**Kick-off: automatic screwdriving machine for floor-cleaner bases**

A maker of twin-disc floor cleaners closes the bases by hand, with missed and stripped screws. We will build a floor-standing machine that feeds and drives the screws. Expect 60 a year. Works cost: no more than €9,000.

**The work.** The 0.9 kg base lies upside down, 476 x 317 mm.
- It hangs 92 mm below its rim, in a body 270 mm wide.
- Two round bosses, 199 mm across and 10 mm high, stand under the rim at 226 mm centres.
- Two 6.1 mm datum holes, 340 mm apart, lie 40 mm in front of the bosses' line.
- Two M3 screws, 122 mm apart and 100 mm in front of that line, enter wells 6 mm wide and 10 mm deep, in a face 12 mm above the rim. Between them a neck 46 mm wide rises 43 mm above the rim.

**Screwdriving**
- Two kinds of screw in one cycle, M2 to M4, some hardly longer than their heads are wide.
- Torque settable from 0.3 to 1.2 N m; bit thrust 25 to 55 N.
- Two screws in 20 s of machine time.
- Later products: screws anywhere in a field of 500 x 250 mm.

**Holding**
- Located within 0.2 mm; held down with 150 to 250 N on each side.
- A base laid in back to front must stand at least 5 mm high.

**Operator and site**
- Loading from the front, rim 750 to 1,000 mm above the floor, the bosses' line at most 450 mm from the machine's front edge.
- Floor space 1.4 m wide, 1.1 m deep, doors shut. Mass up to 300 kg; it must roll to its place and then stand firm.
- People lean on machines: 300 N down on any outer edge, 150 N on the work.
- 220 V, 50 Hz, up to 1.2 kW; air at 0.5 MPa.
- Emergency stop or power failure: motors lose power, the base is released, nothing on the head falls.
- Electrical gear locked away, reachable from the rear.

**Design reasoning**

**1. What the base dictates**

The base hangs 92 mm below its rim, so it must be carried at its two sides with its body free between them. An M3 head 2.4 mm high has to reach the bottom of a 10 mm well that is too narrow for a nozzle. The nozzle therefore stays on the face while the bit goes on. From its rest 4 mm inside the nozzle, the bit travels 4 + 10 - 2.4 + 1.7 (recess depth) = 13.3 mm.

**2. The table comes to the operator**

The head runs across a fixed bridge (X) and up and down (Z); the table runs front to back (Y).
- A fixed table under the bridge would put the bosses' line 592 mm from the front edge, against 450 allowed. With 300 mm of table travel it comes to 354 mm.
- A moving bridge would also bring the work within reach, but its drives would have to carry beam, uprights, two axes and all the head's cables.

The table rides on two modules 356 mm apart. On a single central one, 150 N at the table's edge would put 150 x 0.283 = 42 N m on one guide block.

**3. Screws are fetched, not blown**

Blowing screws through a hose is quicker, but screws as short as their heads are wide can tumble in it. Two bought presenters hold them upright instead, one at each side. Suction lifts each into a nozzle. The pickup points lie 341 mm from the middle, so X gets 680 mm of travel.

**4. Two drivers share one lift**

Two Z axes would need a second ball screw, motor and drive, which cost more than two air rams. Both drivers hang on one lifting plate, 66 mm apart, and a 50 mm air ram lowers the one in use.

At the deepest point the idle nozzle is 12 + 50 - 20.3 = 41.7 mm above the rim, and the neck is 43 mm high. So each driver takes the far hole, which puts the idle nozzle outside the neck.

**5. Thrust comes from a spring**

A ball screw pressing directly would turn small errors of height into large forces. A cushion spring sits between ram and driver: 1.4 mm wire, 11.6 mm mean diameter, 7 coils, about 3.1 N/mm. It is fitted 7 mm short, and the driver group adds about 7 N:
- at lift-off, 7 x 3.1 + 7 = 29 N;
- at the programmed 7 mm, 14 x 3.1 + 7 = 50 N.

The 16 mm ram with its 6 mm through rod gives 173 mm² x 0.5 MPa = 86 N, enough for this and the nozzle's light return spring.

**6. One drive layout for every axis**

Each module has a size 15 profile rail, a 12 mm ball screw and a closed-loop stepper, folded back beside the screw by a 1:1 belt. In line, the X motor would stand past the cabinet's side; folded, its 57 mm body lies inside the 80 mm beam, which is 68 mm clear.

- X and Y have a lead of 30 mm: 500 mm/s at 1,000 rpm. A lead of 20 would give 333.
- Z has a lead of 10 mm. A ball screw runs back under load, so its motor has a spring-applied brake.
- The beam has 6 mm walls and spans 816 mm between its outermost screws. 100 N at its middle bends it about 0.01 mm.

**7. Flat seats on a welded frame**

Milling the top of a 950 x 870 mm weldment needs a large machine. Instead, a 12 mm steel deck lies on 16 shim packs, one at each screw, and only its two module seats are milled. Shims bring both seats into one plane within 0.05 mm. The deck weighs about 60 kg; at 20 mm it would weigh 100 and bring the machine to about 280 of the 300 kg allowed.

**8. Nests that refuse a reversed base**

Two phenolic nests stand on 56 mm posts. Their height of 56 + 57 = 113 mm leaves 21 mm under the hanging body. Bevelled bowls guide the bosses, then a round and a flattened 6 mm pin locate the datum holes. The pins stand 40 mm off the bosses' line, so a reversed base rests on them and stands 7 mm high there. On the pins alone its rear would tip down into the bowls, so a rest post at the table's rear, 21 + 7 = 28 mm high, catches the lowest part of the reversed body. A base laid in rightly hangs clear of it.

Each nest has a swing clamp of 25 mm bore and 12 mm rod: 378 mm² x 0.5 MPa = 189 N. A 20 mm bore with that rod would give only 101 N.

**9. Stopping without dropping**

The emergency stop opens a two-channel relay. This drops the contactor and the drives' enable, and a normally closed valve exhausts clamps and rams. Fed from behind that valve, the ejectors would drop a screw held by suction; they are fed from ahead of it, through normally open valves. The brake holds the head; a piloted check valve in each ram's lower port holds a raised driver.

**Making 60 a year**

No piece needs a mould, though the module and upright sections need extrusion dies.
- Frame: sawn 40 x 40 x 3 steel tube, welded, then drilled for rivet nuts, then powder-coated.
- Panels, doors, console: 1.5 mm steel, laser-cut, folded or rolled.
- Module bases, covers, uprights: sawn aluminium extrusion. Rail seat, shoulder and rail holes are cut in one set-up.
- Plates and brackets: 6061 plate, cut or milled, with round inside corners.
- Rods, posts, nozzles: turned 303 stainless steel.
- Nests: milled phenolic laminate, so nests for a new product need no mould.

**Bought**

Rails, ball screws, belts, motors, rams, clamps, presenters, cable chains and control gear. The electric drivers have clutches set from 0.2 to 1.5 N m. There are four levelling feet, and four castors of 150 kg: if the frame rocks on two of them, each takes half of the 300 kg allowed.

**Assembly**

1. Weld, drill and coat the frame; fit feet, castors and control gear.
2. Level the frame, then shim the deck with all its screws tight.
3. Build each module on the bench. Run the carriage up to each end plate before tightening that plate, which centres its bearing.
4. Clock the Y modules parallel; drill and ream bases and deck together for dowels.
5. Fit console, table, nests and clamps.
6. Fit bridge, X, Z and head.
7. Fit shelves and presenters; set each pickup point under its nozzle.
8. Wire, pipe, teach the points; test earthing, leaks, torque and emergency stop.

**Check against the brief**

The nozzles for other sizes, the cushions' switches, the ejectors' reservoir and the guarding called for below are not yet in the model that follows, and all of them hold up its release: without the guarding hands are at risk, and without the rest the brief is missed.

- Two kinds of screw in one cycle: met, each driver has its own presenter. M2 to M4: missed so far. Presenters and drivers take that range, but these nozzles suit M3 heads; the other sizes need nozzles still to be designed.
- Torque: met, 0.2 to 1.5 N m.
- Thrust: met over the programmed 7 mm, 29 to 50 N. Missed at the cushion's full 10 mm, about 60 N, and more once the slide meets its stop, so the taught depth matters. A switch on each driver's cushion must stop the Z axis short of 55 N. That is at about 8 mm, 15 x 3.1 + 7 = 54 N, but a spring's rate can be a tenth off, so each switch has to be set with a force gauge, and the approach speed worked out.
- Two screws in 20 s: to be tested. The head's 1,232 mm of traverse takes 2.5 s at full speed. That is 1,000 rpm, and a stepper's torque falls off above it.
- Field: met. Both nozzles cover the table's 566 mm width and 280 mm of its depth. The field is off centre: the table's rear 34 mm is out of reach.
- Location: met, 0.1 mm of play on the pins.
- Holding force: met, 189 N a side.
- Reversed base: met, 7 mm high at the pins and 28 - 21 = 7 mm at the rest post.
- Loading: met, rim at 874 mm, bosses' line 354 mm from the front edge.
- Floor space: met, 1,246 mm wide with both shelves slid right out, 989 mm deep; the guards stand inside this.
- Mass: met, 240 kg without the guards. Standing: met, by screw feet. Rolling: met, two castors carry 2 x 150 = 300 kg, all that is allowed. Two of 125 kg would carry 250, too little with the guards: 4 mm polycarbonate, 3.6 m round the cabinet and 0.75 m high, weighs 13 kg without its frame, which makes 253.
- Leaning: to be tested on the whole machine. The rail behind the console sees under 30 MPa, a nest post 6 MPa.
- Supply: met, rated 1,000 W against 1,200. The supplies give at most 600 + 150 + 2 x 80 = 910 W, and even at 80% efficiency would draw 1,138 W; air 0.5 MPa.
- Emergency stop and power failure: to be tested for motors, clamps, drivers and screws held by suction. 0.06 MPa of suction on the nozzle's 5 mm air way, 19.6 mm², holds a screw with 1.2 N, and a screw of 1 g weighs 0.01 N. It holds only as long as the shop's air does. A power failure can stop the compressor too, so this part is missed so far: the ejectors' feed needs a reservoir behind a check valve, sized for the longest failure that the buyer names. The ejectors' own feed costs a second air tube in the cable chain, and with the machine switched off they blow until the air is shut off by hand.
- Electrical gear: met, behind two rear doors whose quarter-turn locks need a screwdriver.
- Cost: not costed, so the €9,000 is still unproven: before release the bought parts must be quoted, and the hours of making and assembly added. The single lift, the shared drive layout, stock sections and the shimmed deck serve it.

Known weak spots:
- The belt's two spans pull 84 N at 17 mm from the motor's flange, 1.43 N m against the 1.5 that the motor is ordered for. It must not be set tighter: the limit is 1.5 / 0.017 / 2 = 44 N a span, so each belt has to be set with a tension meter.
- Two of each motor's screws lie close beside the belt and need a ball-end key.
- The front is open: hands can reach head and clamps. A risk assessment must settle the guarding before delivery. A sliding screen across the front, on the 75 mm of flat console top ahead of the base, must keep drives and clamps still while it is open, and stay locked until they have stopped. Fixed guards must close the other sides, with the presenters' lids left in reach. The right guard must bulge round the cable chain, which runs up to 73 mm past the cabinet's side.

design.py (build123d, millimetres) builds the pieces and their assembly, and ends with product, the parts list, where each made piece names the folder of its shop programs. Part 1 of 4:

FILE: design.py
"""Automatic screwdriving machine: a floor cabinet, a bridge with two electric drivers, two screw presenters and a sliding fixture."""

from collections import defaultdict
from contextlib import contextmanager
from math import ceil, cos, pi, radians, sin, sqrt, tan

from build123d import *


# Cabinet
WIDTH, DEPTH, DECK_Z, SILL_Z = 950, 870, 700, 92
TUBE, TUBE_WALL, SHEET, BEND_R, STRIP = 40, 3, 1.5, 1.5, 3
DECK_T, DECK_GAP, WELD_GAP = 12, 2, 3  # the gaps take up what the weldment strays
HALF, INNER = WIDTH / 2, WIDTH / 2 - TUBE
LEG_X, LEG_LENGTH, SIDE_LENGTH = HALF - TUBE / 2, DECK_Z - TUBE - SILL_Z, DEPTH - 2 * TUBE
KNEE_X, KNEE_Y, KNEE_R, FLOOR_Z = 245, 180, 50, SILL_Z + 4
KNEE_RAIL_Y, BEARER_Z = KNEE_Y + STRIP + SHEET + TUBE / 2, DECK_Z - DECK_T - WELD_GAP - TUBE / 2  # the frame stays clear of the deck, which lies on shims
RAIL_HOLES, DECK_HOLES, DECK_FRONT, BEARER_Y = (-300, 0, 300), (-383, -283, -80, 80, 283, 383), 52, (70, DEPTH - 60)
PAD, CASTOR_AT = (80, 160, 10), (-30, 96)  # the wheel swivels all round beside the raised foot
PANEL_H, FAN, FAN_AT, GLAND_AT, AIR_AT, AIR_HOLE = LEG_LENGTH - TUBE, 105, (150, 120), (300, -190), (290, 20), (230, 0)
BACKPLATE, BACK_T, EARTH_AT, PANEL_Z = (660, 480), 4, (-100, -140), SILL_Z + TUBE + PANEL_H / 2  # the plate passes a door edgewise
POST_X, POST_Y, POST_Z, POST_HOLES = 315, 480, (FLOOR_Z + SHEET, BEARER_Z - TUBE / 2), (-220, 220)  # the backplate's two posts
GEAR_RAIL_HOLES = DECK_HOLES[1:-1]  # the rail on those posts carries the deck's middle
DECK_SCREWS = [(x, y) for x in DECK_HOLES for y in BEARER_Y] + [(x, POST_Y) for x in GEAR_RAIL_HOLES]
SHIM, SHIM_SLOT = (30, 35, WELD_GAP), 9  # a pack at each deck screw, made up (0 to 6) until both Y seats lie in one plane within 0.05 with the screws tight
DOOR, DOOR_OPEN, LOCK_AT, HINGE_R, HINGE_PITCH = (INNER - 2, PANEL_H - 2, 15), 149.5, (50 - INNER / 2, 0), 5, 360
LOCK_HOLE = (22.5, 20.2)  # the cut-out of a quarter-turn lock, round and across its flats
LOCK_GRIP, LOCK_SQUARE, CAM_T = DOOR[2] + TUBE, 8, 3  # the cam catches behind the door post
RIVET_NUT, RIVET_HEAD = (9, 13, 5), 12  # countersunk M6 rivet nut as set: diameter, length, depth at which its thread begins

# Console
CONSOLE_X, CONSOLE_R, CONSOLE_BACK, CREASE_Y, APRON_Y, CONSOLE_Z, SLOPE = 480, 45, 50, -25, -95, 524, 63
SLOPE_LENGTH = (CREASE_Y - APRON_Y) / cos(radians(SLOPE))
SLOPE_PLANE = Plane((0, CREASE_Y, DECK_Z + SHEET), (1, 0, 0), (0, -sin(radians(SLOPE)), cos(radians(SLOPE))))
SCREEN, SCREEN_CUT, SCREEN_DEPTH, SCREEN_CLAMP_X = (200, 146), (192, 138), 30, 85  # 7-inch panel cut-out
BUTTON_X, BUTTON_ROW, BUTTON_HOLE = (226, 306), (-44, -100), 22.3  # IEC 60947-5-1 mounting hole
CONTROLS = {"Selector": (-BUTTON_X[1], BUTTON_ROW[0]), "Start": (-BUTTON_X[0], BUTTON_ROW[0]), "Buzzer": (-BUTTON_X[1], BUTTON_ROW[1]),
            "Pause": (-BUTTON_X[0], BUTTON_ROW[1]), "Emergency stop": (BUTTON_X[0], BUTTON_ROW[0]), "Redrive": (BUTTON_X[0], BUTTON_ROW[1]),
            "Blanking plug": (BUTTON_X[1], BUTTON_ROW[0])}
SOCKET_AT, SOCKET_HOLE = (BUTTON_X[1], BUTTON_ROW[1]), 8.5
FLANGE, FLANGE_HOLE, CLINCH_HOLE = (220, 32), 11, 8.7  # the console's floor is screwed to the knee panel, with 2.5 of play each way
KNEE_PANEL_Y, KNEE_PANEL_Z, FLANGE_SCREWS = KNEE_Y + STRIP, (SILL_Z, BEARER_Z + TUBE / 2), [(x, CONSOLE_Z - 18) for x in (-80, 80)]

# Bridge
BEAM, BEAM_WALL, BEAM_X, BEAM_Y, BEAM_Z, BEAM_OUTLET, OUTLET_D = 80, 6, (-420, 462), 586, 1082, -290, 25
UPRIGHT, UPRIGHT_X, UPRIGHT_PORT, SHOE, SHOE_RELIEF, SHOE_SUNK = (35, 105), 452.5, 25, (90, 80, 18), 1.5, 9.5
UPRIGHT_LENGTH = BEAM_Z - BEAM / 2 - DECK_Z - 2 * SHOE[2]
SHOE_HOLES = [(x, y) for x in (-62.5, -44.5) for y in (-24, 24)]

# Ball-screw modules: x from the drive plate along the travel, y across
WEB, FLOOR, MODULE_H, COVER_T, DRIVE_T, IDLE_T, GUARD_T = 5, 6, 40, 3, 14, 10, 28
RAIL_Y, RAIL_H, RAIL_PITCH, BLOCK_LENGTH, BLOCK_TOP, CARRIAGE_T = -16, 12.5, 60, 57, 30, 6  # size 15 profile rail, low block
RAIL_W, RAIL_SUNK, BLOCK_THREAD, SHOULDER_H, SEAT_STOCK = 15, 5.3, 6, 3, 0.5
SHOULDER_Y = RAIL_Y - RAIL_W / 2  # the rail is pressed against this milled edge
DOWEL, DOWEL_HOLE, DOWELS = (5, 14), 4.99, (165, 515)  # ISO 2338 m6; drilled and reamed through base and deck as one, once the two Y rails are clocked parallel
DOWEL_PILOT = 4.2  # until then the base has only this pilot, and the deck no hole
SPINDLE, MOUNT_Y, BUFFER_D, BUFFER_STUD, BEARING_SEAT = (18, 18), -2.5, 14, 5.5, 22
THRUST_W, THRUST_X = 11, -DRIVE_T - 0.2  # the thrust bearing stands proud of its plate, so that two washers clamp it
BELT_CENTRES, BELT_W, PULLEY_D, PULLEY_FLANGE, PULLEY_W, HUB_W = 60, 9, 46.6, 51, 12, 6  # 5M-270 belt on 30 teeth, set to 42 N a span, which carries 2 Nm
HUB_D, HUB_SCREW_X = 17, -(PULLEY_W + HUB_W) / 2
MOTOR_Y, MOTOR_HOLES, MOTOR_PILOT, MOTOR_LENGTH, BRAKE_LENGTH = 10, 47.14, 38.1, 98, 115  # NEMA 23 face
MOTOR_X, MOTOR_STEP_Z = -8, -10  # the flange lies in a step of the plate, 17 from the belt's middle: the belt's 84 N bend the shaft with 1.4 Nm
TENSION, MOTOR_SLOT, MOTOR_SUNK, WASHER = 3, 10, 3.2, (4.3, 9, 0.8)  # the motor slides so far in slots; its screws are reached from the belt's side
JOURNAL, NUT_THREAD = 6, (-13, -19)  # the pulley's seat is thinner than the core of the M8 x 1 bearing nut, which passes over it
MOTOR = (MOTOR_Y, SPINDLE[1] - sqrt(BELT_CENTRES**2 - (SPINDLE[0] - MOTOR_Y) ** 2))
BELT_X, GUARD_Y, GUARD_Z, GUARD_HOLES = NUT_THREAD[1] - PULLEY_W / 2, (-26, 48), (-73, 47), [(-19, 25), (-19, -4)]
HATCH_X, HATCH_Y, HATCH_LAP = (-72, 115), (-31, 50), 14  # each Y motor hangs through the deck here, with room to draw off guard and belt
DECK_SEAT, SEAT_W, SEAT_END, SEAT_R = 1, 104, -46, 8  # both Y bases lie on seats milled in one plane, and left bare
HATCH_SCREWS = [(HATCH_X[0] - HATCH_LAP / 2, y) for y in HATCH_Y]
RETAINERS = [(SPINDLE[0] + side * 10.8, SPINDLE[1] - side * 10.8) for side in (-1, 1)]
BLOCK_HOLES = [(x, y) for x in (-13, 13) for y in (-13, 13)]
NUT_HOLES = [(x, y) for x in (-10, 10) for y in (-11, 11)]
CARRIAGE_HOLES = [(x, y + RAIL_Y) for x, y in BLOCK_HOLES] + [(x, y + SPINDLE[0]) for x, y in NUT_HOLES]
NARROW = dict(half=42, wall=8, high=27, ports=(8, 20), cover=40, carriage=80, cheek=48, top=43, span=28, wing=BLOCK_TOP)
WIDE = dict(half=50, wall=10, high=20, ports=(13,), cover=59, carriage=120, cheek=66, top=50, span=45, wing=22)
CHEEK, LIP, COVER_HOLE_Y = 10, 9, 27
HEAD_X, SADDLE, LIFT_T = -352, (84, 160, 10), 10
Y_MODULE_X, Y_DRIVE, TABLE_Y, Z_DRIVE, Z_CARRIAGE, SADDLE_Z = 178, 640, 400, 1262, 1085, 1095
X_AXIS_Z, X_BASE_Y = BEAM_Z - MOTOR_Y, BEAM_Y - BEAM / 2
Z_BASE_Y = X_BASE_Y - NARROW["top"] - SADDLE[2]
LIFT_Y = Z_BASE_Y - NARROW["top"] - LIFT_T
AXES = {"X": dict(NARROW, length=872, at=HEAD_X - BEAM_X[0], travel=(-10, 670), lead=30, mounts=(15, 175, 335, 495, 655, 815), sensor=40),
        "Y": dict(WIDE, length=575, at=Y_DRIVE - TABLE_Y, travel=(-170, 130), lead=30, mounts=(150, 340, 530), sensor=400),
        "Z": dict(NARROW, length=262, at=Z_DRIVE - Z_CARRIAGE, travel=(-90, 0), lead=10, mounts=(100, 125, 230), sensor=60)}

# Head: heights from the nozzle's tip, with the cylinder drawn back
TIP_Z, DRIVER_X, SELECT, DROP, CUSHION, NOZZLE_LIFT = 880, 33, 50, {"Left": 0, "Right": 24}, 10, 25
BIT_SETBACK, DRIVE_CUSHION = 4, 7  # the bit's tip rests so far inside the nozzle; at that travel of the cushion it presses with 50 N
PLATE_Y, PLATE_T, PLATE_HALF, SLIDE_H, JAW_T = 26, 8, 28, 13, 10
PICK_Y = LIFT_Y - SLIDE_H - PLATE_T - PLATE_Y
ROD_AT, LUG_W, LUG_D, SPIGOT_D = (44, 20), 20, 23, 9
DRIVER_PLATE = dict(z=(195, 245), lug=(195, 216), block=224, half=PLATE_HALF, screws=20)
NOZZLE_PLATE = dict(z=(42, 135), lug=(105, 117), block=115, half=18, screws=11)
SLIDE_HOLES, SLIDE_THREAD, SLIDE_SUNK = [(x, z) for x in (-10, 10) for z in (-7.5, 7.5)], 3.5, 3  # size 12 miniature guide
SLIDE_RAIL_Z, SLIDE_RAIL_HOLES = 150, range(-100, 101, 25)
ROD_TIP, ROD_END = 38, 16  # ISO 6432, bore 16: from the mounting face to the rod's tip, and the rod's thread
BRACKET_Z, BRACKET_T, BRACKET_X, BRACKET_HOLES = 275, 10, (-20, 13), (-13, 6)
CUSHION_SPRING = dict(wire=1.4, outer=13, active_coils=7, free_length=33, fitted_length=26)
RETURN_SPRING = dict(wire=0.8, outer=11.5, active_coils=16, free_length=75, fitted_length=55)
COUPLER_HEX, COUPLER_HEAD, ROD_Z, ROD_THREAD, STOP_D, STOP_BORE, POST_THREAD = 13, 7, (95, 236), 14, 16, 6.1, 12
STOP_HEAD = DRIVER_PLATE["lug"][0] - NOZZLE_PLATE["lug"][1] - RETURN_SPRING["fitted_length"]
DRIVER_NECK, CLAMP_SCREW_Y, CLAMP_EAR, CLAMP_SLIT = 32, -25.5, -31, 3
NOZZLE_HEX, NOZZLE_BODY, PORT_Z = 17, 23, 52
ARM, ARM_Y, ARM_HOLES, ARM_WALL_Z = (40, 4, 150), 545, (-14, -30), 14

# Cable chains
LINK, LINK_H, LINK_W, LINK_TURN, FIXED_LINKS, MOVING_LINKS, CHAIN_X, CHAIN_Y = 30, 24, 40, 30, 15, 19, 143, 597
LINK_LIMIT, LINK_PLAY = 36.5, 3  # a link bends to R48 one way, and by its play the other
CHAIN_Z, CHAIN_TAB = BEAM_Z + BEAM / 2 + LINK_H / 2, [(-38, -9), (-38, 9)]
Y_CHAIN_X, Y_CHAIN_Y, Y_CHAIN, Y_CHAIN_HOLES, Y_LINK = 267, 135, (22, 220, 12), (10, 30), 20
Y_END_Y, Y_END_LENGTH = -110, 40  # the moving bracket, under the table
Y_BEND = TABLE_Y + Y_END_Y + Y_END_LENGTH + Y_LINK - AXES["Y"]["travel"][0] / 2  # a link is still straight with the table right back
Y_CHAIN_LENGTH = 2 * Y_BEND - Y_CHAIN_Y - TABLE_Y - Y_END_Y + pi * (WIDE["top"] - DECK_SEAT - Y_CHAIN[2]) / 2
GROMMETS = {12: [(-Y_CHAIN_X, 112), (Y_CHAIN_X, 112)], 30: [(-400, 690), (400, 690)]}

# Fixture
TABLE, NEST, NEST_X, NEST_STEP, NEST_POST, POST_SUNK = (566, 314, 12), (111, 310, 57), 198.5, 10, (8, 56, 4), 4.5
TABLE_Z = DECK_Z - DECK_SEAT + WIDE["top"]
NEST_Z = TABLE_Z + TABLE[2] + NEST_POST[1]
NEST_HOLES = [(x, y) for x in (-41.5, 41.5) for y in (-145, 145)]
CLAMP_AT, CLAMP_OPEN, CLAMP_HOLES = {1: (27.5, -103), -1: (12.5, 110)}, 205, [(-12, -12), (12, 12)]
CLAMP_STROKE, CLAMP_SHUT = 20, 15  # the bolt meets the work with stroke to spare
WORK_Y, HUB_X, BOWL_R, BOWL_H, WORK_H, WORK_HOLES = -15, 113, 100, 10, 12, [(-61, -100), (61, -100)]
WELL, SCREW_HEAD, SCREW_RECESS = (6, 10), 2.4, 1.7  # the work's screw holes, and the ISO 7045 M3 head that seats in them
LEAD_IN, LEAD_ANGLE = 3, 30  # the bowls' rims guide the work onto the pins
PIN_AT, PIN, PIN_SHANK, PIN_HOLE = (170, -40), (6, 7), (4, 6), 3.98  # DIN 6321; off the work's middle, so that reversed work stands on them
REST_POST, REST_AT = (12, 28, 4), (0, WORK_Y + 150)  # holds up the lowest part of reversed work, as high as the pins do

# Presenters and their stands
SHELF, SHELF_X, STAND, STAND_POST, STAND_R = (312, 256, 10), 454, (312, 246, 8), (12, 64, 5), 20
STAND_HOLES = [(x, y) for x in (-116, 132) for y in (-111, 111)]
SHELF_SCREWS = [(x, y) for x in (-82, LEG_X - SHELF_X) for y in (-88, 88)]
FEEDER, FEEDER_STEP, FEEDER_LID, FEEDER_NOSE, PICK_X = (268, 194, 168), (92, 88), (125, 226), -122, 9
BAR, BAR_X, BAR_SUNK, SHELF_SLOT = (12, 24), 12, 6.5, (116, 9)  # the slots let each presenter be set under its nozzle, along and across
SLOT_WASHER = (6.4, 17, 3)  # DIN 6340
BARS = {"Side bar": (220, BAR[0], (-90, 0, 90)), "Clamp bar": (220, 10, (-90, 0, 90)), "End bar": (140, BAR[0], (-50, 50))}
BAR_SCREWS = [(-45, 14), (45, 14)]  # set screws in the rear bar press the presenter against the front one

# Control gear on the backplate: its size, and the place of each copy
GEAR = {"Breaker": ((36, 80, 70), [(-270, 190)]), "Contactor": ((45, 80, 80), [(-205, 190)]), "Safety relay": ((24, 100, 110), [(-145, 190)]),
        "Controller": ((150, 90, 85), [(-20, 190)]), "Logic supply": ((98, 130, 38), [(140, 155)]), "Driver supply": ((70, 140, 50), [(190, -10), (275, -10)]),
        "Motor drive": ((34, 118, 76), [(x, 10) for x in (-130, -70, -10, 50)]), "Motor supply": ((115, 215, 50), [(-250, -10)]),
        "Terminal block": ((140, 50, 40), [(-200, -200)]), "Dump valve": ((50, 80, 70), [(130, -175)]), "Clamp valve": ((60, 80, 50), [(220, -175)])}
DIN_RAIL, DIN_AT, DIN_HOLES = (380, 35, 7.5), [(-110, 190), (-110, -200)], [(-180, 0), (0, 0), (180, 0)]  # EN 60715 top-hat rail
ON_RAIL = ("Breaker", "Contactor", "Safety relay", "Controller", "Terminal block")
HEAD_VALVES = (32, 70, 50)

# Threads and screws
PITCH, CLEARANCE = {3: 0.5, 4: 0.7, 5: 0.8, 6: 1, 8: 1.25, 10: 1.5, 16: 2}, {3: 3.4, 4: 4.5, 5: 5.5, 6: 6.6, 8: 9}
CAP_HEAD, BUTTON_HEAD = {3: 5.5, 4: 7, 5: 8.5, 6: 10, 8: 13}, {3: 5.7, 4: 7.6, 5: 9.5, 6: 10.5}
MILL_R = 4.5
COUNTERBORE, KEY = {3: 6.5, 4: 8, 5: 10, 8: 15}, {3: 2, 4: 2.5, 5: 3, 6: 4, 8: 5}
X, Y, Z, CUT = Vector(1, 0, 0), Vector(0, 1, 0), Vector(0, 0, 1), Mode.SUBTRACT
SIDES = {"Left": -1, "Right": 1}


# ---------------------------------------------------------------- features
def about(size):
    return -size / 2, size / 2


def block(x, y, z, mode=Mode.ADD):
    """A box between two x, two y and two z."""
    with Locations((sum(x) / 2, sum(y) / 2, sum(z) / 2)):
        Box(abs(x[1] - x[0]), abs(y[1] - y[0]), abs(z[1] - z[0]), mode=mode)


def patch(u, v, mode=Mode.ADD, r=0):
    """A rectangle between two u and two v."""
    with Locations((sum(u) / 2, sum(v) / 2)):
        RectangleRounded(abs(u[1] - u[0]), abs(v[1] - v[0]), r, mode=mode) if r else Rectangle(abs(u[1] - u[0]), abs(v[1] - v[0]), mode=mode)


def boss(d, start, end, points=((0, 0, 0),), way=Z, mode=Mode.ADD):
    """A cylinder at each point, from start to end along the way."""
    with Locations(*[Plane(Vector(p) + way * (start + end) / 2, z_dir=way) for p in points]):
        Cylinder(d / 2, abs(end - start), mode=mode)


def drill(d, depth, points, way=Z):
    """Holes into the face that looks along the way."""
    boss(d, -depth, 0, points, way, CUT)


def tap(m, depth, points, way=Z, blind=False):
    drill(m, depth, points, way)
    if blind:
        drill(m - PITCH[m], depth + 3 * PITCH[m], points, way)


def clear(m, depth, points, way=Z, sunk=0):
    """Clearance holes, counterbored if the heads are sunk."""
    drill(CLEARANCE[m], depth, points, way)
    if sunk:
        drill(COUNTERBORE[m], sunk, points, way)


def turned(*profile):
    """A body of revolution about z, from (radius, z) corners."""
    with BuildSketch(Plane.XZ) as section:
        Polygon(*profile, align=None)
    revolve(section.sketch, Axis.Z)


def round_inside(outline):
    """Rounds the inside corners of a milled outline."""
    if corners := [v for v in outline.vertices() if sum(outline.face().is_inside((v.X + u, v.Y + w)) for u, w in square(1)) == 3]:
        fillet(corners, MILL_R)


def folded(corners, radius, thickness, side):
    """The section of a folded sheet, from its outside corners."""
    with BuildSketch() as section:
        with BuildLine():
            FilletPolyline(*corners, radius=radius)
            offset(amount=thickness, side=side)
        make_face()
    return section.sketch


def level(points, z):
    return [(x, y, z) for x, y in points]


def across(points, x):
    return [(x, y, z) for y, z in points]


def upright(points, y):
    return [(x, y, z) for x, z in points]


def square(pitch, centre=(0, 0)):
    return [(centre[0] + u, centre[1] + v) for u in about(pitch) for v in about(pitch)]


def moved(points, by):
    return [Vector(p) + Vector(by) for p in points]


# ---------------------------------------------------------------- cabinet
TUBE_HOLES = {"Top rail": sorted({PICK_Y + y - DEPTH / 2 for x, y in SHELF_SCREWS}), "Console rail": RAIL_HOLES, "Bearer": DECK_HOLES, "Gear post": POST_HOLES,
              "Gear rail": GEAR_RAIL_HOLES}


def make_tube(length, holes=()):
    with BuildPart() as tube:
        with BuildSketch(Plane.YZ):
            RectangleRounded(TUBE, TUBE, TUBE_WALL)
            Rectangle(TUBE - 2 * TUBE_WALL, TUBE - 2 * TUBE_WALL, mode=CUT)
        extrude(amount=length / 2, both=True)
        if holes:  # drilled after welding, from a template of the piece that they hold
            with Locations(*[(x, 0, TUBE / 2) for x in holes]):
                CounterSinkHole(RIVET_NUT[0] / 2, RIVET_HEAD / 2, TUBE_WALL, 90)
    return tube.part


def make_leg():
    return make_tube(LEG_LENGTH)


def make_side_rail():
    return make_tube(SIDE_LENGTH)


def make_top_rail():
    return make_tube(DEPTH, TUBE_HOLES["Top rail"])


def make_cross_rail():
    return make_tube(2 * INNER)


def make_console_rail():
    return make_tube(2 * INNER, RAIL_HOLES)


def make_gear_post():
    return make_tube(POST_Z[1] - POST_Z[0], POST_HOLES)


def make_gear_rail():
    return make_tube(2 * INNER, GEAR_RAIL_HOLES)


def make_door_post():
    return make_tube(PANEL_H)


def make_bearer():
    return make_tube(2 * INNER, DECK_HOLES)

def make_foot_plate():
    with BuildPart() as plate:
        with BuildSketch():
            patch((TUBE / 2 - PAD[0], TUBE / 2), (-TUBE / 2, PAD[1] - TUBE / 2), r=3)
        extrude(amount=PAD[2] / 2, both=True)
        tap(16, PAD[2], [(0, 0, PAD[2] / 2)])
        tap(10, PAD[2], [(*CASTOR_AT, PAD[2] / 2)])
    return plate.part


def make_pedestal_panel():
    with BuildPart() as panel:
        extrude(folded([(INNER - KNEE_X, STRIP), (STRIP, STRIP), (STRIP, KNEE_Y + STRIP)], KNEE_R - STRIP, SHEET, Side.RIGHT),
                (CONSOLE_Z - WELD_GAP - FLOOR_Z) / 2, both=True)
    return panel.part


def make_plinth():
    with BuildPart() as plinth:
        extrude(folded([(INNER - KNEE_X, 0), (0, 0), (0, KNEE_Y)], KNEE_R, STRIP, Side.RIGHT), TUBE / 2, both=True)
    return plinth.part


def make_flat(width, height, thickness):
    with BuildPart() as flat:
        block(about(width), about(height), (0, thickness))
    return flat.part


def make_knee_plinth():
    return make_flat(2 * (KNEE_X + STRIP), TUBE, STRIP)


def make_knee_panel():
    with BuildPart() as panel:
        block(about(2 * (KNEE_X + TUBE)), KNEE_PANEL_Z, (0, SHEET))
        drill(CLINCH_HOLE, SHEET, level(FLANGE_SCREWS, SHEET))
    return panel.part


def make_floor():
    return make_flat(2 * INNER, DEPTH - TUBE - KNEE_RAIL_Y - TUBE / 2, SHEET)

def make_pedestal_floor():
    inset = STRIP + SHEET
    with BuildPart() as floor:
        with BuildSketch() as plan:
            Polygon((inset, inset), (INNER - KNEE_X, inset), (INNER - KNEE_X, KNEE_Y + inset), (TUBE + 1, KNEE_Y + inset),
                    (TUBE + 1, KNEE_Y + STRIP), (inset, KNEE_Y + STRIP), align=None)
            fillet(plan.vertices().sort_by_distance((0, 0))[0], KNEE_R - inset)
        extrude(amount=SHEET / 2, both=True)
    return floor.part


def make_side_panel(services=False):
    """A vented panel; the right one also takes the fan, the mains gland and the air unit."""
    with BuildPart() as panel:
        with BuildSketch():
            Rectangle(SIDE_LENGTH, PANEL_H)
            with Locations(FAN_AT), GridLocations(1, 10, 1, 9):
                SlotOverall(90, 5, mode=CUT)
        extrude(amount=SHEET)
        if services:
            clear(4, SHEET, level(square(FAN, FAN_AT) + [(AIR_AT[0] + x, AIR_AT[1]) for x in (-12, 12)], SHEET))
            drill(20.5, SHEET, level([GLAND_AT], SHEET))
            drill(12, SHEET, level([AIR_HOLE], SHEET))
    return panel.part


def make_door():
    """A pan that shuts against the door post; it is hinged at +x."""
    (width, height, depth), relief = DOOR, BEND_R + SHEET
    with BuildPart() as door:
        for plane, span, length in ((Plane.XZ, width, height), (Plane.YZ, height, width)):
            section = folded([(-span / 2, -depth), (-span / 2, 0), (span / 2, 0), (span / 2, -depth)], relief, SHEET, Side.RIGHT)
            extrude(plane * section, length / 2 - relief, both=True)
        with BuildSketch(), Locations(LOCK_AT):
            Circle(LOCK_HOLE[0] / 2)
            Rectangle(*LOCK_HOLE, mode=Mode.INTERSECT)
        extrude(amount=-SHEET, mode=CUT)
    return door.part


BACKPLATE_HOLES = [(x, y) for x in (-POST_X, POST_X) for y in POST_HOLES]


def ears(size):
    return [(0, y) for y in about(size[1] + 12)]


EAR_SCREWS = [(x + u, y + v) for name, (size, places) in GEAR.items() if name not in ON_RAIL for x, y in places for u, v in ears(size)]
DIN_SCREWS = [(x + u, y + v) for x, y in DIN_AT for u, v in DIN_HOLES]


def make_backplate():
    with BuildPart() as plate:
        with BuildSketch():
            RectangleRounded(*BACKPLATE, 5)
        extrude(amount=BACK_T)
        clear(6, BACK_T, level(BACKPLATE_HOLES, BACK_T))
        tap(4, BACK_T, level(EAR_SCREWS + DIN_SCREWS, BACK_T))
        tap(6, BACK_T, level([EARTH_AT], BACK_T))
    return plate.part


def on_deck(points):
    """Places on both Y modules, as seen on the deck."""
    return [(side * Y_MODULE_X + y, Y_DRIVE - x) for side in SIDES.values() for x, y in points]


def make_deck(finished=True):
    with BuildPart() as deck:
        with BuildSketch():
            patch(about(2 * (INNER - DECK_GAP)), (DECK_FRONT, DEPTH - TUBE - DECK_GAP), r=2)
            with Locations(*on_deck([(0, 0)])):
                patch(HATCH_Y, [-x for x in HATCH_X], CUT, r=3)
        extrude(amount=-DECK_T)
        clear(6, DECK_T, DECK_SCREWS)
        for d, points in GROMMETS.items():
            drill(d, DECK_T, points)
        tap(5, DECK_T, on_deck([(x, MOUNT_Y) for x in AXES["Y"]["mounts"]]))
        tap(4, DECK_T, on_deck(HATCH_SCREWS))
        for side in SIDES.values():
            tap(6, DECK_T, [(side * (UPRIGHT_X + x), BEAM_Y + y) for x, y in SHOE_HOLES])
            tap(6, DECK_T, [(side * (SHELF_X + x), PICK_Y + y) for x, y in SHELF_SCREWS if SHELF_X + x < INNER])
            tap(4, DECK_T, [(side * Y_CHAIN_X, Y_CHAIN_Y + y) for y in Y_CHAIN_HOLES])
        if finished:
            with BuildSketch(), Locations(*on_deck([(0, 0)])):
                patch(about(SEAT_W), (-Y_DRIVE, -SEAT_END), r=SEAT_R)
            extrude(amount=-DECK_SEAT, mode=CUT)
            drill(DOWEL_HOLE, DECK_T, on_deck([(x, MOUNT_Y) for x in DOWELS]))
    return deck.part


def make_hatch():
    """Closes the deck round a belt guard, and keeps dropped screws out of the cabinet."""
    with BuildPart() as hatch:
        with BuildSketch():
            patch((HATCH_X[0] - HATCH_LAP, -DRIVE_T - 0.5), (HATCH_Y[0] - HATCH_LAP, HATCH_Y[1] + HATCH_LAP), r=2)
            patch((-DRIVE_T - GUARD_T - 0.5, 0), (GUARD_Y[0] - 0.5, GUARD_Y[1] + 0.5), CUT)
        extrude(amount=SHEET)
        clear(4, SHEET, level(HATCH_SCREWS, SHEET))
    return hatch.part


CORNER_START = (CREASE_Y + SHEET * sin(radians(SLOPE)) - APRON_Y - CONSOLE_R) / cos(radians(SLOPE))
SLOPE_END = SLOPE_LENGTH - (BEND_R + SHEET) * tan(radians(90 - SLOPE) / 2)
SCREEN_AT = (0, -SLOPE_LENGTH / 2)


def make_console():
    top, straight = DECK_Z + SHEET, CONSOLE_X - CONSOLE_R
    crease = top - SLOPE_LENGTH * sin(radians(SLOPE))
    section = folded([(CONSOLE_BACK, top), (CREASE_Y, top), (APRON_Y, crease), (APRON_Y, CONSOLE_Z)], BEND_R + SHEET, SHEET, Side.LEFT)
    with BuildPart() as console:
        extrude(Plane.YZ * section, CONSOLE_X, both=True)
        with BuildSketch(SLOPE_PLANE):  # the slope runs out over the round cheeks
            patch((straight, CONSOLE_X + 1), (-CORNER_START, -SLOPE_END))
            with Locations((straight, -CORNER_START)):
                Ellipse(CONSOLE_R, CONSOLE_R / cos(radians(SLOPE)), mode=CUT)
            patch((straight, CONSOLE_X + 1), (-SLOPE_END, -2 * SLOPE_END))
            mirror(about=Plane.YZ)
            with Locations(SCREEN_AT):
                RectangleRounded(*SCREEN_CUT, 1)
            with Locations(*CONTROLS.values()):
                Circle(BUTTON_HOLE / 2)
            with Locations(SOCKET_AT):
                Circle(SOCKET_HOLE / 2)
        extrude(amount=25, both=True, mode=CUT)
        clear(6, SHEET, [(x, TUBE / 2, top) for x in RAIL_HOLES])
    return console.part


def cheek_top(y):
    """The height of the slope's underside."""
    return DECK_Z + SHEET + (y - CREASE_Y) * tan(radians(SLOPE)) - SHEET / cos(radians(SLOPE))


CHEEK_CREASE = CREASE_Y + SHEET * tan(radians(SLOPE) / 2)


def make_cheek(side):
    centre, tangent = CONSOLE_X - CONSOLE_R, APRON_Y + CONSOLE_R
    arc = Edge.make_circle(CONSOLE_R, Plane((centre, tangent, CONSOLE_Z)), 270, 360)
    skin = Face.extrude(arc, Z * (DECK_Z - CONSOLE_Z)).split(SLOPE_PLANE.offset(-SHEET), Keep.BOTTOM)
    with BuildPart() as cheek:
        with BuildSketch(Plane.YZ.offset(CONSOLE_X)) as flat:
            Polygon((tangent, CONSOLE_Z), (TUBE, CONSOLE_Z), (TUBE, DECK_Z), (CHEEK_CREASE, DECK_Z), (tangent, cheek_top(tangent)), align=None)
            fillet(flat.vertices().sort_by_distance((CHEEK_CREASE, DECK_Z))[0], BEND_R)
        extrude(amount=-SHEET)
        thicken(skin, SHEET)
    return cheek.part if side > 0 else cheek.part.mirror(Plane.YZ)


def console_plan():
    """Its shoulders bear on the legs; its tongue roofs the knee space."""
    with BuildSketch() as plan:
        patch((SHEET - CONSOLE_X, CONSOLE_X - SHEET), (APRON_Y + SHEET, 0))
        fillet(plan.vertices().group_by(Axis.Y)[0], CONSOLE_R - SHEET)
        patch(about(2 * (INNER - WELD_GAP)), (0, KNEE_PANEL_Y - BEND_R - SHEET))
    return plan.sketch


def make_console_floor():
    section = folded([(0, SHEET), (KNEE_PANEL_Y, SHEET), (KNEE_PANEL_Y, -FLANGE[1])], BEND_R + SHEET, SHEET, Side.RIGHT)
    with BuildPart() as floor:
        extrude(console_plan(), SHEET)
        extrude(Plane.YZ * section, FLANGE[0] / 2, both=True)
        drill(FLANGE_HOLE, SHEET, [(x, KNEE_PANEL_Y, z - CONSOLE_Z) for x, z in FLANGE_SCREWS], Y)
    return floor.part


# ---------------------------------------------------------------- bridge
def upright_section():
    with BuildSketch() as section:
        RectangleRounded(*UPRIGHT, 2)
        with Locations((0, -42.5), (0, 42.5)):
            RectangleRounded(UPRIGHT[0] - 8, 12, 1, mode=CUT)
        RectangleRounded(UPRIGHT[0] - 14, 30, 1, mode=CUT)
        with GridLocations(UPRIGHT[0], UPRIGHT_PORT, 2, 3):
            Rectangle(6, 8, mode=CUT)
    return section.sketch


UPRIGHT_PORTS = [(0, -UPRIGHT_PORT), (0, UPRIGHT_PORT)]


def make_upright():
    with BuildPart() as post:
        extrude(upright_section(), UPRIGHT_LENGTH)
        tap(8, 17, level(UPRIGHT_PORTS, UPRIGHT_LENGTH), blind=True)
        tap(8, 17, UPRIGHT_PORTS, -Z, blind=True)
    return post.part


def make_shoe():  # one under and one on top of each upright
    with BuildPart() as shoe:
        with BuildSketch():
            patch((UPRIGHT[0] / 2 - SHOE[0], UPRIGHT[0] / 2), about(SHOE[1]), r=3)
        extrude(amount=SHOE[2])
        block(about(UPRIGHT[0] + 5), about(SHOE[1]), (SHOE[2] - SHOE_RELIEF, SHOE[2]), CUT)  # it bears on the deck alone, clear of the welded rail
        clear(8, SHOE[2], level(UPRIGHT_PORTS, SHOE[2]), sunk=SHOE_SUNK)
        clear(6, SHOE[2], level(SHOE_HOLES, SHOE[2]))
    return shoe.part


FIXED_TAB = [(CHAIN_X - FIXED_LINKS * LINK + x + 20, CHAIN_Y + y) for x, y in CHAIN_TAB]


def make_beam():
    with BuildPart() as beam:
        block(BEAM_X, about(BEAM), about(BEAM))
        block(BEAM_X, about(BEAM - 2 * BEAM_WALL), about(BEAM - 2 * BEAM_WALL), CUT)
        tap(5, BEAM_WALL, [(BEAM_X[0] + x, -BEAM / 2, MOUNT_Y - MOTOR_Y) for x in AXES["X"]["mounts"]], -Y)
        tap(6, BEAM_WALL, [(side * (UPRIGHT_X + x), y, -BEAM / 2) for x, y in SHOE_HOLES for side in (-1, 1)], -Z)
        tap(4, BEAM_WALL, [(x, y - BEAM_Y, BEAM / 2) for x, y in FIXED_TAB])
        drill(OUTLET_D, BEAM_WALL, [(BEAM_OUTLET, BEAM / 2, 0)], Y)  # the motor's cables and their plugs leave here
    return beam.part


# ---------------------------------------------------------------- ball-screw modules
def stroke(axis):
    """Where the carriage's middle lies at the two ends of its travel."""
    return [AXES[axis]["at"] + t for t in AXES[axis]["travel"]]


def rail_holes(axis):
    low, high = stroke(axis)
    count = (high - low + 30) // RAIL_PITCH + 1
    return [((low + high) / 2 + (k - (count - 1) / 2) * RAIL_PITCH, RAIL_Y) for k in range(count)]


def buffer_places(axis):
    return [(x + side * (BLOCK_LENGTH + BUFFER_D) / 2, RAIL_Y, FLOOR) for x, side in zip(stroke(axis), (-1, 1))]


def wall_ports(s):
    return [(side * (s["half"] - s["wall"] / 2), z) for side in (-1, 1) for z in s["ports"]]


def cheek_holes(s):
    return [(x, y) for x in (-s["span"], s["span"]) for y in (-s["cheek"], s["cheek"])]


def sensor_place(axis):
    """The carriage's wing passes 1 above the sensor, and covers it from there to the end of the travel."""
    return AXES[axis]["sensor"], -AXES[axis]["half"], AXES[axis]["wing"] - 8


LIP_PORTS = [(side * (WIDE["cover"] - LIP / 2), MODULE_H - LIP / 2) for side in (-1, 1)]
ARM_TOP = CHAIN_Z + LINK / sin(radians(LINK_TURN / 2)) - LINK_H / 2


def cover_holes(axis):
    return [(x, y) for x in (-IDLE_T / 2, AXES[axis]["length"] + IDLE_T / 2) for y in (-COVER_HOLE_Y, COVER_HOLE_Y)]


def base_section(s, stock=0):
    """A channel with a raised seat and a shoulder for the rail; both are extruded with stock, and milled."""
    with BuildSketch() as section:
        patch(about(2 * s["half"]), (0, s["high"]), r=0.5)
        patch(about(2 * (s["half"] - s["wall"])), (WEB, MODULE_H), CUT, r=0.5)
        patch((SHOULDER_Y, SHOULDER_Y + RAIL_W), (0, FLOOR + stock))
        patch((SHOULDER_Y - 4, SHOULDER_Y + stock), (0, FLOOR + SHOULDER_H))
    return section.sketch


def make_base(axis, dowel_hole=DOWEL_HOLE):
    s = AXES[axis]
    with BuildPart() as base:
        extrude(Plane.YZ * base_section(s), s["length"])
        tap(4, FLOOR, level(rail_holes(axis), FLOOR))
        tap(5, FLOOR, buffer_places(axis))
        clear(5, WEB, [(x, MOUNT_Y, WEB) for x in s["mounts"]])
        tap(4, 12, across(wall_ports(s), 0), -X, blind=True)
        tap(4, 12, across(wall_ports(s), s["length"]), X, blind=True)
        tap(3, s["wall"], [sensor_place(axis)], -Y)
        if axis == "Y":
            drill(dowel_hole, WEB, [(x, MOUNT_Y, WEB) for x in DOWELS])
        if axis == "Z":
            tap(4, s["wall"], [(Z_DRIVE - ARM_TOP - z, s["half"], ARM_WALL_Z) for z in ARM_HOLES], Y)
    return base.part


def cover_section(wide):
    half = (WIDE if wide else NARROW)["cover"]
    with BuildSketch() as section:
        patch((-half, half), (MODULE_H - (LIP if wide else COVER_T), MODULE_H))
        chamfer(section.vertices().group_by(Axis.Y)[-1], 1.5)
        if wide:
            patch((LIP - half, half - LIP), (0, MODULE_H - COVER_T), CUT, r=0.5)
        else:
            with Locations(*[(y, MODULE_H) for y in (-18, -12, 12, 18)]):
                Rectangle(0.8, 0.8, rotation=45, mode=CUT)
    return section.sketch


def make_cover(axis):
    length = AXES[axis]["length"]
    with BuildPart() as cover:
        if axis == "Y":
            extrude(Plane.YZ * cover_section(True), length)
            tap(3, 11, across(LIP_PORTS, 0), -X, blind=True)
            tap(3, 11, across(LIP_PORTS, length), X, blind=True)
        else:
            extrude(Plane.YZ.offset(-IDLE_T) * cover_section(False), length + 2 * IDLE_T)
            clear(3, COVER_T, level(cover_holes(axis), MODULE_H))
    return cover.part


def end_outline(wide, drive):
    with BuildSketch() as outline:
        if wide:
            patch(about(2 * WIDE["half"]), (0, MODULE_H))
            patch(about(2 * WIDE["cover"]), (MODULE_H - 16, MODULE_H))
        else:
            patch(about(2 * NARROW["half"] + (6 if drive else 0)), (0, MODULE_H - COVER_T))
        if drive:
            patch((GUARD_Y[0], NARROW["half"] + 3), GUARD_Z)  # the back of the belt guard
        round_inside(outline)
    return outline.sketch


def make_drive_plate(wide=False, slots=True):
    with BuildPart() as plate:
        extrude(Plane.YZ * end_outline(wide, True), -DRIVE_T)
        block((MOTOR_X, 0), GUARD_Y, (GUARD_Z[0], MOTOR_STEP_Z), CUT)
        drill(BEARING_SEAT, THRUST_W, across([SPINDLE], THRUST_X), -X)  # seat of the 30/8 bearing
        drill(18, DRIVE_T, across([SPINDLE], 0), X)
        drill(ceil(MOTOR_PILOT + TENSION), DRIVE_T, across([MOTOR], 0), X)
        for width, depth in [(CLEARANCE[4], DRIVE_T), (MOTOR_SLOT, MOTOR_SUNK)] * slots:
            with BuildSketch(Plane.YZ.offset(-DRIVE_T)), Locations(*square(MOTOR_HOLES, MOTOR)):
                SlotCenterToCenter(TENSION, width, rotation=90)
            extrude(amount=depth, mode=CUT)
        tap(4, DRIVE_T, across(GUARD_HOLES + RETAINERS, 0), X)
        clear(4, DRIVE_T, across(wall_ports(WIDE if wide else NARROW), -DRIVE_T), -X, sunk=4.5)
        if wide:
            clear(3, DRIVE_T, across(LIP_PORTS, 0), X)
        else:
            block((-IDLE_T - 0.5, 0), about(2 * GUARD_Y[1]), (MODULE_H - COVER_T, GUARD_Z[1]), CUT)  # the cover's seat
            tap(3, 6, [(-IDLE_T / 2, y, MODULE_H - COVER_T) for y in (-COVER_HOLE_Y, COVER_HOLE_Y)], blind=True)
    return plate.part

def make_end_plate(wide=False):
    """Its screws, like the drive plate's, are drawn tight with the nut run up to it, which centres the bearing."""
    with BuildPart() as plate:
        extrude(Plane.YZ * end_outline(wide, False), IDLE_T)
        drill(BEARING_SEAT, 8, across([SPINDLE], 0), -X)  # the 608 bearing floats here, as base and screw grow unlike with heat
        clear(4, IDLE_T, across(wall_ports(WIDE if wide else NARROW), 0), -X)
        if wide:
            clear(3, IDLE_T, across(LIP_PORTS, 0), -X)
        else:
            tap(3, 6, [(IDLE_T / 2, y, MODULE_H - COVER_T) for y in (-COVER_HOLE_Y, COVER_HOLE_Y)], blind=True)
    return plate.part


def make_belt_guard():
    with BuildPart() as guard:
        with BuildSketch(Plane.YZ):
            patch(GUARD_Y, GUARD_Z, r=3)
        extrude(amount=-GUARD_T)
        with BuildSketch(Plane.YZ):  # it clears both pulleys, with the motor at the end of its slots
            SlotCenterPoint((Vector(SPINDLE) + Vector(MOTOR) - Y * TENSION / 2) / 2, SPINDLE, PULLEY_FLANGE + 3)
        extrude(amount=2.5 - GUARD_T, mode=CUT)
        clear(4, GUARD_T, across(GUARD_HOLES, -GUARD_T), -X, sunk=6)
    return guard.part

def make_carriage(wide=False):
    """A tray whose cheeks reach up round the cover."""
    s, deck = WIDE if wide else NARROW, BLOCK_TOP + CARRIAGE_T
    with BuildPart() as carriage:
        with BuildSketch(Plane.YZ):
            patch(about(2 * s["cheek"] + CHEEK), (s["wing"], s["top"]))
            patch(about(2 * s["cheek"] - CHEEK), (deck, s["top"]), CUT)
            if wide:
                patch(about(2 * (s["half"] - s["wall"])), (0, BLOCK_TOP), CUT)
                for side in (-1, 1):
                    patch((side * (s["cover"] - LIP - 2), side * (s["cheek"] - CHEEK / 2)), (MODULE_H - LIP - 1.5, s["top"]), CUT)
        extrude(amount=s["carriage"] / 2, both=True)
        clear(4, CARRIAGE_T, level(CARRIAGE_HOLES, deck), sunk=2.5)
        tap(5, 13, level(cheek_holes(s), s["top"]), blind=wide)
    return carriage.part


def make_saddle():
    with BuildPart() as saddle:
        with BuildSketch(Plane.XZ):
            with Locations((0, SADDLE_Z - X_AXIS_Z)):
                RectangleRounded(*SADDLE[:2], 3)
        extrude(amount=SADDLE[2])
        clear(5, SADDLE[2], upright(cheek_holes(NARROW), -SADDLE[2]), -Y, sunk=5.5)
        tap(5, SADDLE[2], [(MOUNT_Y, 0, Z_DRIVE - x - X_AXIS_Z) for x in AXES["Z"]["mounts"]], Y)
    return saddle.part


ARM_BOLTS = [(0, Z_BASE_Y - ARM_WALL_Z - ARM_Y, z) for z in ARM_HOLES]
ARM_TAB = [(CHAIN_X - (MOVING_LINKS - 180 // LINK_TURN) * LINK + x - HEAD_X - NARROW["half"], CHAIN_Y + y - ARM_Y) for x, y in CHAIN_TAB]
VALVES_AT = (22, -18)


def make_chain_arm():
    leg, t, length = ARM
    with BuildPart() as arm:
        block((0, leg), about(length), (-leg, 0))
        block((t, leg), about(length), (-leg, -t), CUT)
        clear(4, t, ARM_BOLTS, -X)
        tap(4, t, ARM_TAB + moved(ears(HEAD_VALVES), VALVES_AT))
    return arm.part


# ---------------------------------------------------------------- head
LIFT_HOLES = [(y, Z_CARRIAGE - TIP_Z + x) for x, y in cheek_holes(NARROW)]
BRACKET_BACK = PLATE_Y + PLATE_T + SLIDE_H - ROD_AT[1]
BRACKET_SCREWS = [(side * (DRIVER_X + ROD_AT[0] + x), BRACKET_Z - BRACKET_T / 2) for side in (-1, 1) for x in BRACKET_HOLES]


def make_lifting_plate():
    with BuildPart() as plate:
        with BuildSketch(Plane.XZ) as outline:
            patch((-56, 56), (24, BRACKET_Z))
            patch(about(2 * (DRIVER_X + ROD_AT[0] + BRACKET_X[1])), (150, BRACKET_Z + 3))
            fillet(outline.vertices().filter_by(lambda v: v.Y < BRACKET_Z - 1), 6)
        extrude(amount=-LIFT_T)
        clear(5, LIFT_T, upright(LIFT_HOLES, 0), -Y, sunk=5.5)
        clear(5, LIFT_T, upright(BRACKET_SCREWS, 0), -Y)
        tap(3, LIFT_T, [(x, 0, SLIDE_RAIL_Z + z) for x in (-DRIVER_X, DRIVER_X) for z in SLIDE_RAIL_HOLES[::2]], -Y)
    return plate.part


def make_cylinder_bracket():
    """The same piece serves the left side, turned over."""
    with BuildPart() as bracket:
        block(BRACKET_X, (-13, BRACKET_BACK), about(BRACKET_T))
        fillet(bracket.edges().filter_by(Axis.Z).group_by(Axis.Y)[0], 2)
        drill(16.5, BRACKET_T, [(0, 0, BRACKET_T / 2)])  # for the M16 x 1.5 nose of an ISO 6432 cylinder, which its nut clamps
        tap(5, 11, [(x, BRACKET_BACK, 0) for x in BRACKET_HOLES], Y, blind=True)
    return bracket.part


def jaw_screws(plate):
    return [(x, PLATE_Y + PLATE_T / 2) for x in (-plate["screws"], plate["screws"])]


def make_slide_plate(plate, side):
    """Rides on a guide block; its lug floats on the push rod, and a jaw is screwed under its edge."""
    (low, high), lug, back = plate["z"], plate["lug"], PLATE_Y + PLATE_T
    reach = side * (ROD_AT[0] - LUG_W / 2), side * (ROD_AT[0] + LUG_W / 2)
    with BuildPart() as slide:
        with BuildSketch(Plane.XZ.offset(-back)) as outline:
            patch(about(2 * plate["half"]), (low, high))
            patch(about(2 * PLATE_HALF), (max(low, lug[0] - 20), high))
            patch((0, reach[1]), lug)
            round_inside(outline)
        extrude(amount=PLATE_T)
        block(reach, (back - LUG_D, back), lug)
        clear(6, lug[1] - lug[0], [(side * ROD_AT[0], ROD_AT[1], lug[1])])
        clear(3, PLATE_T, [(x, PLATE_Y, plate["block"] + z) for x, z in SLIDE_HOLES], -Y, sunk=SLIDE_SUNK)
        tap(4, 11, level(jaw_screws(plate), low), -Z, blind=True)
    return slide.part


def make_driver_clamp(slit=True):
    with BuildPart() as clamp:
        with BuildSketch() as outline:
            patch((-25, 25), (-17, PLATE_Y + PLATE_T))
            patch((-11, 11), (CLAMP_EAR, 0))
            round_inside(outline)
            Circle(DRIVER_NECK / 2, mode=CUT)
            if slit:
                patch(about(CLAMP_SLIT), (CLAMP_EAR, 0), CUT)
        extrude(amount=-JAW_T)
        clear(4, JAW_T, jaw_screws(DRIVER_PLATE))
        clear(4, 11, [(11, CLAMP_SCREW_Y, -JAW_T / 2)], X)
        tap(4, 11, [(-11, CLAMP_SCREW_Y, -JAW_T / 2)], -X)
    return clamp.part


def make_nozzle_holder():
    with BuildPart() as holder:
        with BuildSketch():
            patch(about(2 * NOZZLE_PLATE["half"]), (-12, PLATE_Y + PLATE_T), r=2)
        extrude(amount=-JAW_T)
        drill(10, JAW_T, [(0, 0)])  # M10 x 1: the nozzle is screwed to height and locked by its nut
        clear(4, JAW_T, jaw_screws(NOZZLE_PLATE))
    return holder.part


HOLDER_Z = NOZZLE_PLATE["z"][0]
SEAT_Z = HOLDER_Z + 1
NOZZLE_TOP = SEAT_Z + NOZZLE_BODY
NOZZLE_SHANK = [(3.5, 0), (4, 2), (4, 23), (5, 24), (5, SEAT_Z - 3), (4.2, SEAT_Z - 3), (4.2, SEAT_Z)]  # M10 x 1 with its relief
NOZZLE_BORES = [(5.8, 3), (5, PORT_Z + 4), (4.1, NOZZLE_TOP)]  # the seat of an M3 pan head, the air way, the bit's guide


def make_nozzle():
    with BuildPart() as nozzle:
        with BuildSketch(Plane.XY.offset(SEAT_Z)):
            RegularPolygon(NOZZLE_HEX / 2, 6, major_radius=False, rotation=30)
        extrude(amount=NOZZLE_BODY)
        turned((0, 0), *NOZZLE_SHANK, (0, SEAT_Z))
        for d, depth in NOZZLE_BORES:
            drill(d, depth, [(0, 0)], -Z)
        tap(5, 5, [(NOZZLE_HEX / 2, 0, PORT_Z)], X)
        drill(4.2, NOZZLE_HEX / 2, [(NOZZLE_HEX / 2, 0, PORT_Z)], X)
    return nozzle.part


def spigot(length):
    """Below z = 0; it guides a spring and ends its travel."""
    return [(SPIGOT_D / 2 - 0.3, -length), (SPIGOT_D / 2, 0.3 - length), (SPIGOT_D / 2, 0)]


COUPLER_SPIGOT, STOP_SPIGOT = CUSHION_SPRING["fitted_length"] - CUSHION, RETURN_SPRING["fitted_length"] - NOZZLE_LIFT


def make_coupler():
    with BuildPart() as coupler:
        with BuildSketch():
            RegularPolygon(COUPLER_HEX / 2, 6, major_radius=False)
        extrude(amount=COUPLER_HEAD)
        turned((0, -COUPLER_SPIGOT), *spigot(COUPLER_SPIGOT), (0, 0))
        tap(6, COUPLER_HEAD + COUPLER_SPIGOT, [(0, 0, COUPLER_HEAD)])
    return coupler.part


def make_stop_sleeve():
    with BuildPart() as sleeve:
        turned((0, -STOP_SPIGOT), *spigot(STOP_SPIGOT), (STOP_D / 2, 0), (STOP_D / 2, STOP_HEAD - 0.5), (STOP_D / 2 - 0.5, STOP_HEAD), (0, STOP_HEAD))
        drill(STOP_BORE, STOP_HEAD + STOP_SPIGOT, [(0, 0, STOP_HEAD)])
        tap(5, STOP_D / 2, [(0, -STOP_D / 2, STOP_HEAD / 2)], -Y)
    return sleeve.part


def make_pin(d, length):
    with BuildPart() as pin:
        boss(d, 0, length)
        chamfer(pin.edges().filter_by(GeomType.CIRCLE), 0.5)
    return pin.part


def make_push_rod():
    return make_pin(6, ROD_Z[1] - ROD_Z[0])


def make_spring(spring):
    return make_ring(spring["outer"] - 2 * spring["wire"], spring["outer"], spring["fitted_length"])


# ---------------------------------------------------------------- fixture and presenter stands
def make_post(d, length, m):
    with BuildPart() as post:
        add(make_pin(d, length))
        tap(m, POST_THREAD, [(0, 0, length)], blind=True)
        tap(m, POST_THREAD, [(0, 0, 0)], -Z, blind=True)
    return post.part


def make_rest_post():
    d, length, m = REST_POST
    with BuildPart() as post:
        add(make_pin(d, length))
        tap(m, POST_THREAD, [(0, 0, 0)], -Z, blind=True)
    return post.part


TABLE_HOLES = [(side * Y_MODULE_X + y, x) for side in (-1, 1) for x, y in cheek_holes(WIDE)]
TABLE_POSTS = [(side * NEST_X + x, y) for side in (-1, 1) for x, y in NEST_HOLES]
TABLE_CHAINS = [(side * Y_CHAIN_X, Y_END_Y + y) for side in (-1, 1) for y in Y_CHAIN_HOLES]


def make_table():
    with BuildPart() as table:
        with BuildSketch():
            RectangleRounded(*TABLE[:2], 4)
        extrude(amount=TABLE[2])
        clear(5, TABLE[2], level(TABLE_HOLES, TABLE[2]), sunk=5.5)
        clear(4, TABLE[2], TABLE_POSTS + [REST_AT], -Z, sunk=POST_SUNK)  # the Y covers slide past these heads
        tap(4, 7.5, TABLE_CHAINS, -Z, blind=True)
    return table.part


def bowl_place(side):
    return side * (HUB_X - NEST_X), WORK_Y, NEST[2]


def pin_place(side):
    return side * (PIN_AT[0] - NEST_X), WORK_Y + PIN_AT[1], NEST[2] - BOWL_H


def make_nest(side, lead_in=True):
    (width, length, height), (x, y) = NEST, CLAMP_AT[side]
    with BuildPart() as nest:
        with BuildSketch():
            RectangleRounded(width, length, 4)
        extrude(amount=height)
        drill(2 * BOWL_R, BOWL_H, [bowl_place(side)])  # takes the work's boss
        if lead_in:
            with Locations(bowl_place(side)):
                Cone(BOWL_R, BOWL_R + LEAD_IN * tan(radians(LEAD_ANGLE)), LEAD_IN, align=(Align.CENTER, Align.CENTER, Align.MAX), mode=CUT)
        drill(PIN_HOLE, PIN_SHANK[1] + 1, [pin_place(side)])
        drill(round(PIN_HOLE - 0.2, 1), PIN_SHANK[1] + 3, [pin_place(side)])
        with BuildSketch(Plane.XY.offset(NEST_STEP)):  # room for the swing clamp
            if side > 0:
                patch((x - 24, width), (y - 24, y + 24), r=9)
                patch((x, width), (-length, y))
            else:
                patch((x - 50, x + 24), (y - 24, y + 24), r=9)
        extrude(amount=height, mode=CUT)
        clear(4, height, level(NEST_HOLES, height), sunk=height - NEST_STEP)
        clear(5, NEST_STEP, moved(CLAMP_HOLES, (x, y, NEST_STEP)))
        if side < 0:
            drill(12, NEST_STEP, [(x - 38, y, NEST_STEP)])
    return nest.part


def make_shelf():
    with BuildPart() as shelf:
        with BuildSketch():
            RectangleRounded(*SHELF[:2], STAND_R)
            with Locations(*{(-40, y) for x, y in SHELF_SCREWS}):
                SlotOverall(*SHELF_SLOT, mode=CUT)
        extrude(amount=SHELF[2])
        clear(5, SHELF[2], STAND_HOLES, -Z, sunk=4)
    return shelf.part


def bar_places(side):
    across_case = side * (FEEDER[1] + BAR[0]) / 2
    return {"Side bar": Pos(BAR_X, -across_case), "Clamp bar": Pos(BAR_X, across_case), "End bar": Pos(FEEDER_NOSE - BAR[0] / 2, 0) * Rot(Z=90)}


def make_stand_plate():
    with BuildPart() as plate:
        with BuildSketch():
            RectangleRounded(*STAND[:2], STAND_R)
        extrude(amount=STAND[2])
        clear(5, STAND[2], level(STAND_HOLES, STAND[2]))
        tap(4, STAND[2], [(place * Pos(x, 0, STAND[2])).position for bar, place in bar_places(1).items() for x in BARS[bar][2]])
    return plate.part

def make_bar(name):
    length, width, holes = BARS[name]
    with BuildPart() as bar:
        block(about(length), about(width), (0, BAR[1]))
        clear(4, BAR[1], [(x, 0, BAR[1]) for x in holes], sunk=0 if name == "Clamp bar" else BAR_SUNK)
        if name == "Clamp bar":
            tap(5, width, upright(BAR_SCREWS, width / 2), Y)
    return bar.part
